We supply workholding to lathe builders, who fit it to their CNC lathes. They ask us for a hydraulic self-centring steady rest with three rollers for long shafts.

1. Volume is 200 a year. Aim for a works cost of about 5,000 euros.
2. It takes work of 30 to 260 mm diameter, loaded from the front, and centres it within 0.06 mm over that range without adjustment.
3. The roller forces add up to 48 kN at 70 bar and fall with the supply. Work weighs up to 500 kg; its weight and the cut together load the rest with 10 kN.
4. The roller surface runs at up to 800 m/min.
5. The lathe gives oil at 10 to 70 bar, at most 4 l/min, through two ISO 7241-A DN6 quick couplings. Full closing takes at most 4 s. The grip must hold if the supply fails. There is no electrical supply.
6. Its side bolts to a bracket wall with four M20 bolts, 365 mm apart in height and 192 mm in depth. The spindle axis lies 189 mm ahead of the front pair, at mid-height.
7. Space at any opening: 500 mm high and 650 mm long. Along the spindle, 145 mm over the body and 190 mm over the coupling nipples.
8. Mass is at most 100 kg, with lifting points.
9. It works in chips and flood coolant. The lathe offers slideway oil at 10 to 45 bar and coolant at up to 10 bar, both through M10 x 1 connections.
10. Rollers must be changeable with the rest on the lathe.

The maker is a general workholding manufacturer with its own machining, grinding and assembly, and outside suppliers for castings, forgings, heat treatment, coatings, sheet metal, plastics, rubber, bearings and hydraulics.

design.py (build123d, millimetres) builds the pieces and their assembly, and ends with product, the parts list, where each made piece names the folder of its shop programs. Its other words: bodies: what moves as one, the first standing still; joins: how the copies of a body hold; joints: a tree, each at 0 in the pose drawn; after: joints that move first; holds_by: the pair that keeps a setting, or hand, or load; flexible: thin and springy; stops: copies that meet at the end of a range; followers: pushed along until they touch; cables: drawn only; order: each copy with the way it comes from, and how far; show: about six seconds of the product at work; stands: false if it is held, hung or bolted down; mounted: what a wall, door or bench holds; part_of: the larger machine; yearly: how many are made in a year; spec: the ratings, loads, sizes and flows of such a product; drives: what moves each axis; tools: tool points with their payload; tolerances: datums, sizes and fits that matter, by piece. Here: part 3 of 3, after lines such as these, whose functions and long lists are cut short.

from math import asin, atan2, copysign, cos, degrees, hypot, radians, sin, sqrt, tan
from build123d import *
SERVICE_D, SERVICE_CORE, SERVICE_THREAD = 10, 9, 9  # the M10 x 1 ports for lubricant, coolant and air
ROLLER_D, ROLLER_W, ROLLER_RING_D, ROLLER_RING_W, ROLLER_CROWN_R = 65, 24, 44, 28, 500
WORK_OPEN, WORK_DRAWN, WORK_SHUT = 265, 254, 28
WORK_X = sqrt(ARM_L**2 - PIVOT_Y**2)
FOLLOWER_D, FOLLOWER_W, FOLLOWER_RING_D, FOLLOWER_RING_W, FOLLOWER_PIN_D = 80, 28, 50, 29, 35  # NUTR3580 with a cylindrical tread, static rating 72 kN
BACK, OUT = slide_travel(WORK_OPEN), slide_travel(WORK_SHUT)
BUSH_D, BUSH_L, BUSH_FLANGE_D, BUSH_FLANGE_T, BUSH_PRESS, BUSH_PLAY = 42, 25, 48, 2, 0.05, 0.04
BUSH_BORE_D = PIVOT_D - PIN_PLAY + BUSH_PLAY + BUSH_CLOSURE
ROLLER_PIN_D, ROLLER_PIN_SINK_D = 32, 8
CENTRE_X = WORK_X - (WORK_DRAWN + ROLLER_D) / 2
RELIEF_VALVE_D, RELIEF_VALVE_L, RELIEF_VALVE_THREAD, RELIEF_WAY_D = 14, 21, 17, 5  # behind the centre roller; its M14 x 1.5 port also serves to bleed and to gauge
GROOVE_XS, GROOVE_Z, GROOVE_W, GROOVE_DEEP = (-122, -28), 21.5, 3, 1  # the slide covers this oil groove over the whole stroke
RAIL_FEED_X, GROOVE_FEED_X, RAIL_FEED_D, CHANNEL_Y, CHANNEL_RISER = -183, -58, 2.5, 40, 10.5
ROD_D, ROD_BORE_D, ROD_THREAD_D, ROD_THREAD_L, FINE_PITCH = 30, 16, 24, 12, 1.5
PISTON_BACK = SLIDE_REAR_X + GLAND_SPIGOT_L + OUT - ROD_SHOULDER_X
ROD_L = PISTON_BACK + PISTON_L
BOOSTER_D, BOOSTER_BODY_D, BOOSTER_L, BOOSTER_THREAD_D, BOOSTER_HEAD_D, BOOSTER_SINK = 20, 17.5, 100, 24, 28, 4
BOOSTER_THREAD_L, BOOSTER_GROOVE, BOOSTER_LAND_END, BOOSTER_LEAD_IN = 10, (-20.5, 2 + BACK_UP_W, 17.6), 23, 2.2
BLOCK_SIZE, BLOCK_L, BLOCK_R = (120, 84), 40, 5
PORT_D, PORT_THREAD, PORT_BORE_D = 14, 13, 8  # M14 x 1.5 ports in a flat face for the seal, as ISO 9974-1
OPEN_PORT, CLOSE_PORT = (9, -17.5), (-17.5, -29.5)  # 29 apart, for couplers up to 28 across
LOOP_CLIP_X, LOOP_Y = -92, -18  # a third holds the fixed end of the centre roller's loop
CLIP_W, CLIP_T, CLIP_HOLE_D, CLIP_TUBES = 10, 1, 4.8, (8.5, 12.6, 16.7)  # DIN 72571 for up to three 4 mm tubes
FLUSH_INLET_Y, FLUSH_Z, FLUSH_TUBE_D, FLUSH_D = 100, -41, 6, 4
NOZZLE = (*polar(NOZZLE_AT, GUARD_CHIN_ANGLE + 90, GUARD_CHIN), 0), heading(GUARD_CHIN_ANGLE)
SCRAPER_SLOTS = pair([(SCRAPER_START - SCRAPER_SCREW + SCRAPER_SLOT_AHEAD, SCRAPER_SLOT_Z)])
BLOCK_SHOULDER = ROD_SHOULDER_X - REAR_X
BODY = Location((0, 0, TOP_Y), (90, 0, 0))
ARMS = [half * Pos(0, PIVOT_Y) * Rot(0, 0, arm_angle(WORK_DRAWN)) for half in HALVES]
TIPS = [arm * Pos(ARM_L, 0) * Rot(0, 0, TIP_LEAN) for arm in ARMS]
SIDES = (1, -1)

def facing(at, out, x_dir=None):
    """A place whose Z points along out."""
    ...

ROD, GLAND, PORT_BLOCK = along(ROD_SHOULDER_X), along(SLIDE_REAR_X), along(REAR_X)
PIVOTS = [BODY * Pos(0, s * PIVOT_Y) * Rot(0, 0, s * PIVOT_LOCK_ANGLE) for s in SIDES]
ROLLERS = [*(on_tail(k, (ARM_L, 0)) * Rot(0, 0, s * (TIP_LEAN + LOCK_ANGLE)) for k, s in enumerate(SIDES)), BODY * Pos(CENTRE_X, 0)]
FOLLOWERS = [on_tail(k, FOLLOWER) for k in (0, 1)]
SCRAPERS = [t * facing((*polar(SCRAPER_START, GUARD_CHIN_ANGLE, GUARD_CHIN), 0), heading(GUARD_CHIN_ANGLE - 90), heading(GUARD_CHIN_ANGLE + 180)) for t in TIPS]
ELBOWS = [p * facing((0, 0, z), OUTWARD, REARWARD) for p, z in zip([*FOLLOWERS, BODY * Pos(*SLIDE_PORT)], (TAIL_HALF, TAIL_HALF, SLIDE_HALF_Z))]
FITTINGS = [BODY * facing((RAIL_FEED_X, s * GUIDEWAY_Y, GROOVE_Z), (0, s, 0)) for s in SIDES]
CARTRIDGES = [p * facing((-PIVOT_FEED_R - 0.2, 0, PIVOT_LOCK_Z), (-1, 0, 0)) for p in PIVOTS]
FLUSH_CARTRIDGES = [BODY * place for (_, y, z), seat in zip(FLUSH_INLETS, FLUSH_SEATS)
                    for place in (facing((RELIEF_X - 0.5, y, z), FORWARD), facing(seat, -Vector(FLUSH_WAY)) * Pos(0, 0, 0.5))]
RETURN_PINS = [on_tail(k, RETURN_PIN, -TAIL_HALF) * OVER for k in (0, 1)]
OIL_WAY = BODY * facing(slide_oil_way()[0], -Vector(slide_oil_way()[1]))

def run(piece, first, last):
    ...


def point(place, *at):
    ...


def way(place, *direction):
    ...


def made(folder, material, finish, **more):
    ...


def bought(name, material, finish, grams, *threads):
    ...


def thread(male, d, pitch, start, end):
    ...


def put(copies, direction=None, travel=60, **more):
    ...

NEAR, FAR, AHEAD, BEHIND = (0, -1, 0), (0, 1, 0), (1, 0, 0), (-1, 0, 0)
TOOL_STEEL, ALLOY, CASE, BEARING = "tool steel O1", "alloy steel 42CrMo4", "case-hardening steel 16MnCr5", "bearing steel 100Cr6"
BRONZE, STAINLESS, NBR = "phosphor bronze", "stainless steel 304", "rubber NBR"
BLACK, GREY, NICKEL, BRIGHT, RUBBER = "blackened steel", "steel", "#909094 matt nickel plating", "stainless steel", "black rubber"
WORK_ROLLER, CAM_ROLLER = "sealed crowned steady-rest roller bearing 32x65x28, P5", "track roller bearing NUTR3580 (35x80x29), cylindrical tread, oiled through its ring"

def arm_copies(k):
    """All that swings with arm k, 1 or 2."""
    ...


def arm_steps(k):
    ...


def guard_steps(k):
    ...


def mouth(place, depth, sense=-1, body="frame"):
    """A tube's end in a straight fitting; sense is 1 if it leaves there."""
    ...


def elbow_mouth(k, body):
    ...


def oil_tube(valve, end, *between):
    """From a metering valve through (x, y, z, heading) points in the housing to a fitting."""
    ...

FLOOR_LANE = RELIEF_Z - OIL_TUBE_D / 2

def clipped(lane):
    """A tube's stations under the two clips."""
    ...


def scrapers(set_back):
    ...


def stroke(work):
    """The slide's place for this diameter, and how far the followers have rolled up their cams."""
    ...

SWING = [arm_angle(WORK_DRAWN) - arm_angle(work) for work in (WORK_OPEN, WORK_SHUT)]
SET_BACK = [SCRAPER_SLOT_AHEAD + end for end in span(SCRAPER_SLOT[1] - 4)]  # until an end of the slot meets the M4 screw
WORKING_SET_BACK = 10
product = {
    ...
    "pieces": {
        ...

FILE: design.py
        "Feed tube": made("feed_tube", "steel C45", BLACK),
        "Port block": made("port_block", ALLOY, BLACK, threads=[thread(False, ROD_THREAD_D, FINE_PITCH, (0, 0, BLOCK_SHOULDER), (0, 0, BLOCK_SHOULDER - ROD_THREAD_L - 3))]),
        "Pivot pin": made("pivot_pin", CASE, "polished steel"),
        "Roller pin": made("roller_pin", CASE, "polished steel"),
        "Pivot bush": made("pivot_bush", BRONZE, "bronze"),
        "Follower pin": made("follower_pin", ALLOY, BLACK),
        "Follower cap": made("follower_cap", ALLOY, BLACK),
        "Return roller": made("return_roller", BEARING, "polished steel"),
        "Return pin": made("return_pin", CASE, "polished steel"),
        "Chip guard": made("chip_guard", "steel C45", BLACK),
        "Scraper": made("scraper", "stainless spring steel 301", BRIGHT, flexible=True),
        "Nose plate": made("nose_plate", STAINLESS, BRIGHT),
        "Arm plate": made("arm_plate", STAINLESS, BRIGHT),
        "Slide frame": made("slide_frame", STAINLESS, BRIGHT),
        "Hub strip": made("hub_strip", STAINLESS, BRIGHT),
        "Nose wiper": made("nose_wiper", NBR, RUBBER),
        "Arm wiper": made("arm_wiper", NBR, RUBBER),
        "Slide wiper": made("slide_wiper", NBR, RUBBER),
        "Hub wiper": made("hub_wiper", NBR, RUBBER),
        "Roller": bought(WORK_ROLLER, BEARING, "polished steel", 330),
        "Roller ring": bought(WORK_ROLLER, BEARING, GREY, 140),
        "Follower": bought(CAM_ROLLER, BEARING, "polished steel", 600),
        "Follower ring": bought(CAM_ROLLER, BEARING, GREY, 230),
        "Booster": bought("cartridge pressure booster 5.5:1 with pilot-operated check valve, 70 bar in, 385 bar out, M24x1.5", ALLOY, GREY, 180,
                          thread(True, BOOSTER_THREAD_D, FINE_PITCH, (0, 0, 0), (0, 0, -BOOSTER_THREAD_L))),
        "Relief valve": bought("screw-in thermal relief valve, opens at 420 bar, M14x1.5", ALLOY, GREY, 20, thread(True, RELIEF_VALVE_D, FINE_PITCH, (0, 0, 7), (0, 0, RELIEF_VALVE_L - 0.5))),
        "Piston seal": bought("polyurethane piston seal 40x32.5x3.2, 500 bar with a back-up ring", "TPU", "blue plastic", 2),
        "Piston back-up ring": bought("split POM back-up ring 32.5x40x1.4", "acetal (POM)", "white plastic", 1) | {"flexible": True},
        "Booster back-up ring": bought("split PTFE back-up ring 17.6x20x1.4", "PTFE", "white plastic", 0.2) | {"flexible": True},
        "Rod seal": bought("polyurethane rod seal 30x37.3x3.2 for an ISO 7425-2 groove", "TPU", "blue plastic", 1),
        "Wear ring": bought("split PTFE-bronze wear ring 40x36.9x3.9", "PTFE", "brown plastic", 2) | {"flexible": True},
        "Guide band": bought("split PTFE-bronze guide band 30x33.1x3.9", "PTFE", "brown plastic", 2) | {"flexible": True},
        "Rod O-ring": {"bought": "ORING 25x2", "material": NBR},
        "Gland O-ring": {"bought": "ORING 36x2.5", "material": NBR},
        "Booster O-ring": bought("O-ring 17.5x1.5, NBR 90 Shore A", NBR, RUBBER, 0.1),
        "Tube O-ring": {"bought": "ORING 9.5x1.5", "material": NBR},
        "Hub seal": {"bought": "ORING 47.5x2.5", "material": NBR},
        "Flush seal": {"bought": "ORING 77.5x2.5", "material": NBR},
        "Guard O-ring": {"bought": "ORING 6x1.5", "material": NBR},
        "Nipple": bought("hydraulic quick-connect nipple ISO 7241-A DN6 with bonded seal, M14x1.5 male", "steel C45", "zinc steel", 50, thread(True, PORT_D, FINE_PITCH, (0, 0, 0), (0, 0, -11))),
        "Metering valve": bought("oil metering valve 0.06 cm3, 10 to 45 bar, M8x1, swivel outlet for 4 mm tube", "brass C360", "brass", 14, thread(True, 8, 1, (0, 0, 0), (0, 0, -5.5))),
        "Tube fitting": bought("straight push-in fitting M6 for 4 mm tube, 80 bar", "brass C360", "brass", 6, thread(True, 6, 1, (0, 0, 0), (0, 0, -5))),
        "Tube cartridge": bought("press-in cartridge for 4 mm tube, 80 bar", "brass C360", "brass", 2),
        "Tube elbow": bought("swivel push-in elbow M5 for 4 mm tube, 80 bar", "brass C360", "brass", 6, thread(True, 5, 0.8, (0, 0, 0), (0, 0, -4.5))),
        "Flush cartridge": bought("press-in cartridge for 6 mm tube, 25 bar", "brass C360", "brass", 3),
        "Tube clip": bought("tube clip DIN 72571 3x4", "steel DC01", "zinc steel", 3),
        "Loop clip": bought("tube clip DIN 72571 1x4", "steel DC01", "zinc steel", 2),
        **{name: bought("pipe plug DIN 906 M10x1", "steel C45", BLACK, 3, thread(True, SERVICE_D, 1, (0, 0, 0), (0, 0, -8))) for name in ("Oil way plug", "Air plug")},
        "Block plug": bought("ball expander sealing plug 7x7.5, 350 bar", "steel C45", "zinc steel", 2),
        "Core plug": bought("core plug DIN 443 12", "steel DC01", "zinc steel", 2),
        "Cover dowel": {"bought": "ISO2338 8x30"},
        "Rail dowel": bought("hardened dowel pin ISO 8734 12m6x24", BEARING, GREY, 21),
        "Return dowel": bought("slotted spring pin ISO 8752 8x20", "spring steel", BLACK, 5),
        # Cap screws are of class 12.9. Set screws, button screws and guard screws go in with thread lock, which also seals the plugs of lubricant and coolant.
        **{name: {"bought": size, "finish": BLACK} for name, size in {
            "Cover screw": "ISO4762 M8x100", "Rail front screw": "ISO4762 M8x35", "Rail screw": "ISO4762 M6x20", "Block screw": "ISO4762 M8x45",
            "Gland screw": "ISO4762 M8x20", "Return screw": "ISO4762 M6x25", "Guard screw": "ISO4762 M8x16", "Follower screw": "ISO10642 M8x16",
            "Blanking screw": "ISO4026 M6x6", "Pivot plug": "ISO4026 M8x8", "Pivot lock": "ISO4026 M8x12", "Guard plug": "ISO4026 M6x5", "Gallery plug": "ISO4026 M8x6",
            "Hub plug": "ISO4026 M6x6", "Slide plug": "ISO4026 M5x5", "Arm plug": "ISO4026 M6x6", "Pin plug": "ISO4026 M6x6", "Pin lock": "ISO4026 M8x8"}.items()},
        **{name: {"bought": size, "finish": BRIGHT} for name, size in {
            "Strip screw": "ISO7380 M3x8", "Frame screw": "ISO7380 M4x10", "Plate screw": "ISO7380 M4x8", "Scraper screw": "ISO7380 M4x6", "Clip screw": "ISO7380 M4x6"}.items()},
    },
    "bodies": {
        "frame": ["Housing-1"],
        "slide": ["Slide-1", "Gland-1", "Gland O-ring-1", "Rod seal-1", "Guide band-1", *run("Gland screw", 1, 4), "Upper return plate-1", "Lower return plate-1",
                  *run("Return screw", 1, 4), *run("Return dowel", 1, 4), "Relief valve-1", "Tube elbow-3", "Oil way plug-1", *run("Slide plug", 1, 2), "Nose wiper-1", "Nose plate-1",
                  *run("Plate screw", 9, 12), "Roller ring-3", "Roller pin-3", "Pin plug-3", "Pin lock-5"],
        "upper arm": arm_copies(1),
        "lower arm": arm_copies(2),
        "upper roller": ["Roller-1"], "lower roller": ["Roller-2"], "centre roller": ["Roller-3"],
        "upper follower": ["Follower-1"], "lower follower": ["Follower-2"],
        "upper return roller": ["Return roller-1"], "lower return roller": ["Return roller-2"],
        "upper scraper": ["Scraper-1"], "lower scraper": ["Scraper-2"],
    },
    # The solid dowels are m6. Each is driven into the housing, in a hole that was reamed through both pieces at once.
    "tolerances": {
        "together": [["Housing", piece] for piece in ("Cover", "Upper rail", "Lower rail")],
        # Within these limits a bush stays fast in its hub and free on its pin.
        "Pivot bush": {"features": [{"at": [(BUSH_D + BUSH_PRESS) / 2, 0, -BUSH_L / 2], "size": "js7"}, {"at": [BUSH_BORE_D / 2, 0, -BUSH_L / 2], "size": "JS7", "ra": 0.8}]},
    },
    "joins": [
        *([c, "Housing-1", "press"] for c in run("Cover dowel", 1, 2) + run("Rail dowel", 1, 4)),
        *([c, "Housing-1", "press"] for c in run("Tube cartridge", 1, 2)),
        *([c, "Cover-1", "press"] for c in run("Flush cartridge", 1, 4)),
        *([c, "Slide-1", "press"] for c in run("Return dowel", 1, 4)),
        ["Block plug-1", "Port block-1", "press"],
        *([c, f"Arm-{k}", "press"] for k in (1, 2) for c in [*run("Pivot bush", 2 * k - 1, 2 * k), *run("Core plug", 2 * k - 1, 2 * k), f"Follower pin-{k}", f"Return pin-{k}"]),
    ],
    "joints": [
        # Before it closes, each scraper is set back in its slots, by 8 to 12, until its lip just touches the work.
        {"name": "slide", "type": "slide", "on": "frame", "moves": "slide", "at": point(BODY, CENTRE_X, 0, 0), "axis": [1, 0, 0], "range": [BACK, OUT], "after": scrapers(WORKING_SET_BACK)},
        *({"name": name, "type": "hinge", "on": "frame", "moves": name, "at": point(place, 0, 0, 0), "axis": [0, s, 0], "range": SWING}
          for name, place, s in zip(("upper arm", "lower arm"), ARMS, SIDES)),
        *({"name": name, "type": "hinge", "on": on, "moves": name, "at": point(place, 0, 0, 0), "axis": [0, 1, 0]}
          for name, on, place in zip(("upper roller", "lower roller", "centre roller", "upper follower", "lower follower", "upper return roller", "lower return roller"),
                                     ("upper arm", "lower arm", "slide", *("upper arm", "lower arm") * 2), ROLLERS + FOLLOWERS + RETURN_PINS)),
        *({"name": f"{half} scraper", "type": "slide", "on": f"{half} arm", "moves": f"{half} scraper", "at": point(SCRAPERS[k - 1], *SCRAPER_SLOTS[0], 0),
           "axis": way(SCRAPERS[k - 1], -1, 0, 0), "range": SET_BACK, "holds_by": [f"Scraper screw-{2 * k}", f"Scraper-{k}"]} for k, half in ((1, "upper"), (2, "lower"))),
    ],
    "stops": [{"joint": "slide", "at": BACK, "between": ["Slide-1", "Piston rod-1"]}, {"joint": "slide", "at": OUT, "between": ["Gland-1", "Piston rod-1"]},
              *({"joint": f"{half} scraper", "at": end, "between": [f"Scraper-{k}", f"Scraper screw-{2 * k}"]} for k, half in ((1, "upper"), (2, "lower")) for end in SET_BACK)],
    "followers": [{"joint": "upper arm", "between": ["Follower-1", "Slide-1"], "toward": -1}, {"joint": "lower arm", "between": ["Follower-2", "Slide-1"], "toward": -1}],
    "drives": [{"joint": "slide", "by": ["Piston rod-1", "Slide-1"], "rated": 8750, "peak": 48000, "speed": 40, "brake": True}],
    "tools": [{"on": "Slide-1", "at": point(BODY, CENTRE_X + ROLLER_D / 2, 0, 0), "payload_kg": 500}],
    # There are no electrics. The lathe supplies oil at 1 to 7 MPa to the two nipples (lower: close, upper: open), stops the spindle before it opens the rest,
    # and moves the arms only behind its closed guard. A pressure switch in its closing line stops the spindle when the supply drops.
    # Lubricant comes at 10 to 45 bar to the M10 x 1 inlet, and each point has a metering valve of its own: 1 and 7 the arms (bushes and roller), 2 and 5 the guides,
    # 3 and 6 the followers, from which the oil runs onto cams and return rollers, and 4 the centre roller. Coolant comes at up to 10 bar to the cover's two M10 x 1 inlets.
    "cables": [
        oil_tube(0, mouth(CARTRIDGES[0], -3), (-238, -100, 38, 90), *clipped(2), (-200, 122, 49, 0), (-110, 84, 47, -15), (-48, 71, 46, 0)),
        oil_tube(1, mouth(FITTINGS[0], 7), (-232, -95, 38, 92), *clipped(1), (-235, 86, 37, 90), (-209, 114, 28, 0), (RAIL_FEED_X, 88, GROOVE_Z, -90)),
        oil_tube(2, elbow_mouth(0, "upper arm"), (-225, -90, 39, 98), *clipped(0), (-222, 112, 43, 70), (-185, 140, 40, 0)),
        oil_tube(3, elbow_mouth(2, "slide"), (-216, -80, 39, 92), (-214.5, -42, FLOOR_LANE, 90), (-170, 10, FLOOR_LANE, 0), (-80, 10, FLOOR_LANE, 0), (-66, -4, FLOOR_LANE, -90),
                 (-80, LOOP_Y, FLOOR_LANE, 180), (LOOP_CLIP_X - CLIP_W, LOOP_Y, FLOOR_LANE, 180), (-165, LOOP_Y, 46, 180), (-186, 3, 42, 90)),
        oil_tube(4, mouth(FITTINGS[1], 7)),
        oil_tube(5, elbow_mouth(1, "lower arm"), (-147, -143, 34, -90), (-162, -158, 37, 180), (-177, -143, 40, 90)),
        oil_tube(6, mouth(CARTRIDGES[1], -3), (-118, -87, 42, 12), (-48, -71, 46, 0)),
        *({"d": FLUSH_TUBE_D, "finish": "blue plastic", "through": [mouth(rear, -3, 1), mouth(front, -3)]} for rear, front in (FLUSH_CARTRIDGES[:2], FLUSH_CARTRIDGES[2:])),
    ],
    "order": [
        put("Housing-1"),
        put(run("Blanking screw", 1, 4), NEAR, 20), put("Air plug-1", BEHIND, 20),
        *(put(f"Tube cartridge-{k + 1}", path=[way(place, 0, 0, 11), [0, 100, 0]]) for k, place in enumerate(CARTRIDGES)),
        put(run("Metering valve", 1, 7), FAR, 100),
        put(run("Rail dowel", 1, 4) + run("Cover dowel", 1, 2), FAR, 90),
        {"group": "upper guide", "steps": [put("Upper rail-1"), put("Tube fitting-1", (0, 0, 1), 30)]},
        {"group": "lower guide", "steps": [put("Lower rail-1"), put("Tube fitting-2", (0, 0, -1), 30)]},
        put("@upper guide", FAR, 90), put("@lower guide", FAR, 90),
        put(run("Rail screw", 1, 6), FAR, 90), put(run("Rail front screw", 1, 2), NEAR),
        put([*run("Tube clip", 1, 2), "Loop clip-1"], FAR, 100), put(run("Clip screw", 1, 3), FAR, 100),
        # The pivot pins are locked in the housing first, and stand as pilots for arms and cover.
        put(run("Pivot pin", 1, 2), NEAR, 140), put(run("Pivot plug", 1, 2), NEAR, 20),
        *(put(f"Pivot lock-{k + 1}", way(place, 1, 0, 0), 40) for k, place in enumerate(PIVOTS)),
        {"group": "cartridge", "steps": [put("Booster-1"), put("Booster O-ring-1", BEHIND, 100), put("Booster back-up ring-1", in_place="opened")]},
        {"group": "gland", "steps": [put("Gland-1"), put("Rod seal-1", BEHIND, 20), put("Guide band-1", in_place="opened"), put("Gland O-ring-1", AHEAD, 20)]},
        {"group": "piston", "steps": [put("Piston rod-1"), put("Piston seal-1", AHEAD, 30), put(["Piston back-up ring-1", "Wear ring-1"], in_place="opened"),
                                      put("@cartridge", AHEAD, 120), put("@gland", BEHIND, 80), put("Rod O-ring-1", BEHIND, 30)]},
        {"group": "tube", "steps": [put("Feed tube-1"), put("Tube O-ring-1", BEHIND, 15), put("Tube O-ring-2", AHEAD, 15)]},
        {"group": "ports", "steps": [put("Port block-1"), put("Block plug-1", (0, 0, -1), 20)]},
        # The cylinder is closed and pressure-tested on the bench, where the block goes onto the rod with 80 N m against the rod's flats.
        {"group": "cylinder", "steps": [
            put("Slide-1"), put("Oil way plug-1", way(OIL_WAY, 0, 0, 1), 80), put("Slide plug-1", FAR, 20), put("Slide plug-2", (0, 0, 1), 20), put("Tube elbow-3", NEAR, 20),
            put(run("Return dowel", 1, 4), FAR), put("@piston", BEHIND, 180), put(run("Gland screw", 1, 4), BEHIND),
            put("@tube", BEHIND, 140), put("@ports", BEHIND), put(run("Nipple", 1, 2), NEAR, 30), put("Relief valve-1", AHEAD, 90),
            put(["Roller ring-3", "Roller-3"], AHEAD, 80), put("Roller pin-3", NEAR, 70), put("Pin plug-3", NEAR, 20), put("Pin lock-5", AHEAD, 30)]},
        put("@cylinder", FAR, 180),
        *({"group": f"arm {k}", "steps": arm_steps(k)} for k in (1, 2)),
        *(put(f"@arm {k}", FAR, 110, turn={"at": point(ARMS[k - 1], 0, 0, 0), "axis": [0, SIDES[k - 1], 0], "angle": 15}) for k in (1, 2)),
        put(["Upper return plate-1", "Lower return plate-1"], FAR), put(run("Return screw", 1, 4), FAR),
        {"group": "lid", "steps": [put("Cover-1"), *(put(f"Flush cartridge-{k + 1}", path=[way(place, 0, 0, 11), [0, -40, 0]]) for k, place in enumerate(FLUSH_CARTRIDGES)),
                                   put(run("Flush seal", 1, 2), NEAR, 10)]},
        # The block's screws hold the cover while the rest is turned over for the cover's own, and are tightened after those.
        put("@lid", FAR), put(run("Block screw", 1, 4), BEHIND), put(run("Cover screw", 1, 6), NEAR, 120),
        put("Slide wiper-1", AHEAD, 80), put("Slide frame-1", AHEAD, 80), put(run("Frame screw", 1, 6), AHEAD),
        put("Nose wiper-1", AHEAD, 30), put("Nose plate-1", AHEAD, 30), put(run("Plate screw", 9, 12), AHEAD, 30),
        put(run("Hub wiper", 1, 4), AHEAD, 12), put(run("Hub strip", 1, 4), AHEAD, 12), put(run("Strip screw", 1, 12), AHEAD, 12),
        *guard_steps(1), *guard_steps(2),
    ],
    "show": [
        {"move": stroke(WORK_OPEN) | scrapers(12.5), "seconds": 0.4},
        {"move": stroke(120), "seconds": 1.6},
        {"move": {"upper roller": 720, "lower roller": 720, "centre roller": 720}, "seconds": 1.2, "steady": True},
        {"move": stroke(42), "seconds": 1.1},
        {"move": stroke(WORK_DRAWN), "seconds": 2.4},
    ],
    "spec": {
        "grams": 91000,
        "mates": [["Port block-1", "M14x1.5"], ["Housing-1", "M10x1"], ["Cover-1", "M10x1"]],
        # The three rollers share 48 kN, and always bear it together: those on the arms bear most on the largest work, the centre one on the smallest.
        # The lower one also bears weight and cut.
        "loads": [*({"on": f"Roller-{k + 1}", "newtons": most, "way": list((ROLLERS[k].position - Vector(point(BODY, WORK_X, 0, 0))).normalized())} for k, most in enumerate((19600, 24700, 16000))),
                  {"in": "Slide-1", "bar": 420}, {"in": "Port block-1", "bar": 70}],
        "flows": [
            {"of": "hydraulic oil", "bar": 70, "bore": 4, "in": point(PORT_BLOCK, -BLOCK_SIZE[0] / 2 - 20, *CLOSE_PORT), "out": point(ROD, 0, 0, ROD_L + 3)},
            {"of": "hydraulic oil", "bar": 70, "bore": 1, "in": point(PORT_BLOCK, -BLOCK_SIZE[0] / 2 - 20, *OPEN_PORT), "out": point(ROD, 0, 17.5, PISTON_BACK - 20)},
            *({"of": "slideway oil", "bar": 45, "bore": 1, "in": point(inlet, 0, 0, depth), "out": point(place, 2 - d / 2, 0, 0)}
              for inlet, depth, place, d in zip(CARTRIDGES + ELBOWS, (-8.5, -8.5, 0, 0, 0), ROLLERS[:2] + FOLLOWERS + ROLLERS[2:],
                                                (ROLLER_PIN_D, ROLLER_PIN_D, FOLLOWER_PIN_D, FOLLOWER_PIN_D, ROLLER_PIN_D))),
            *({"of": "coolant", "bar": 10, "bore": 2, "in": point(inlet, 0, 0, -8.5), "out": point(t * facing(*NOZZLE), 0, 0, 1)} for inlet, t in zip(FLUSH_CARTRIDGES[1::2], TIPS)),
        ],
    },
}
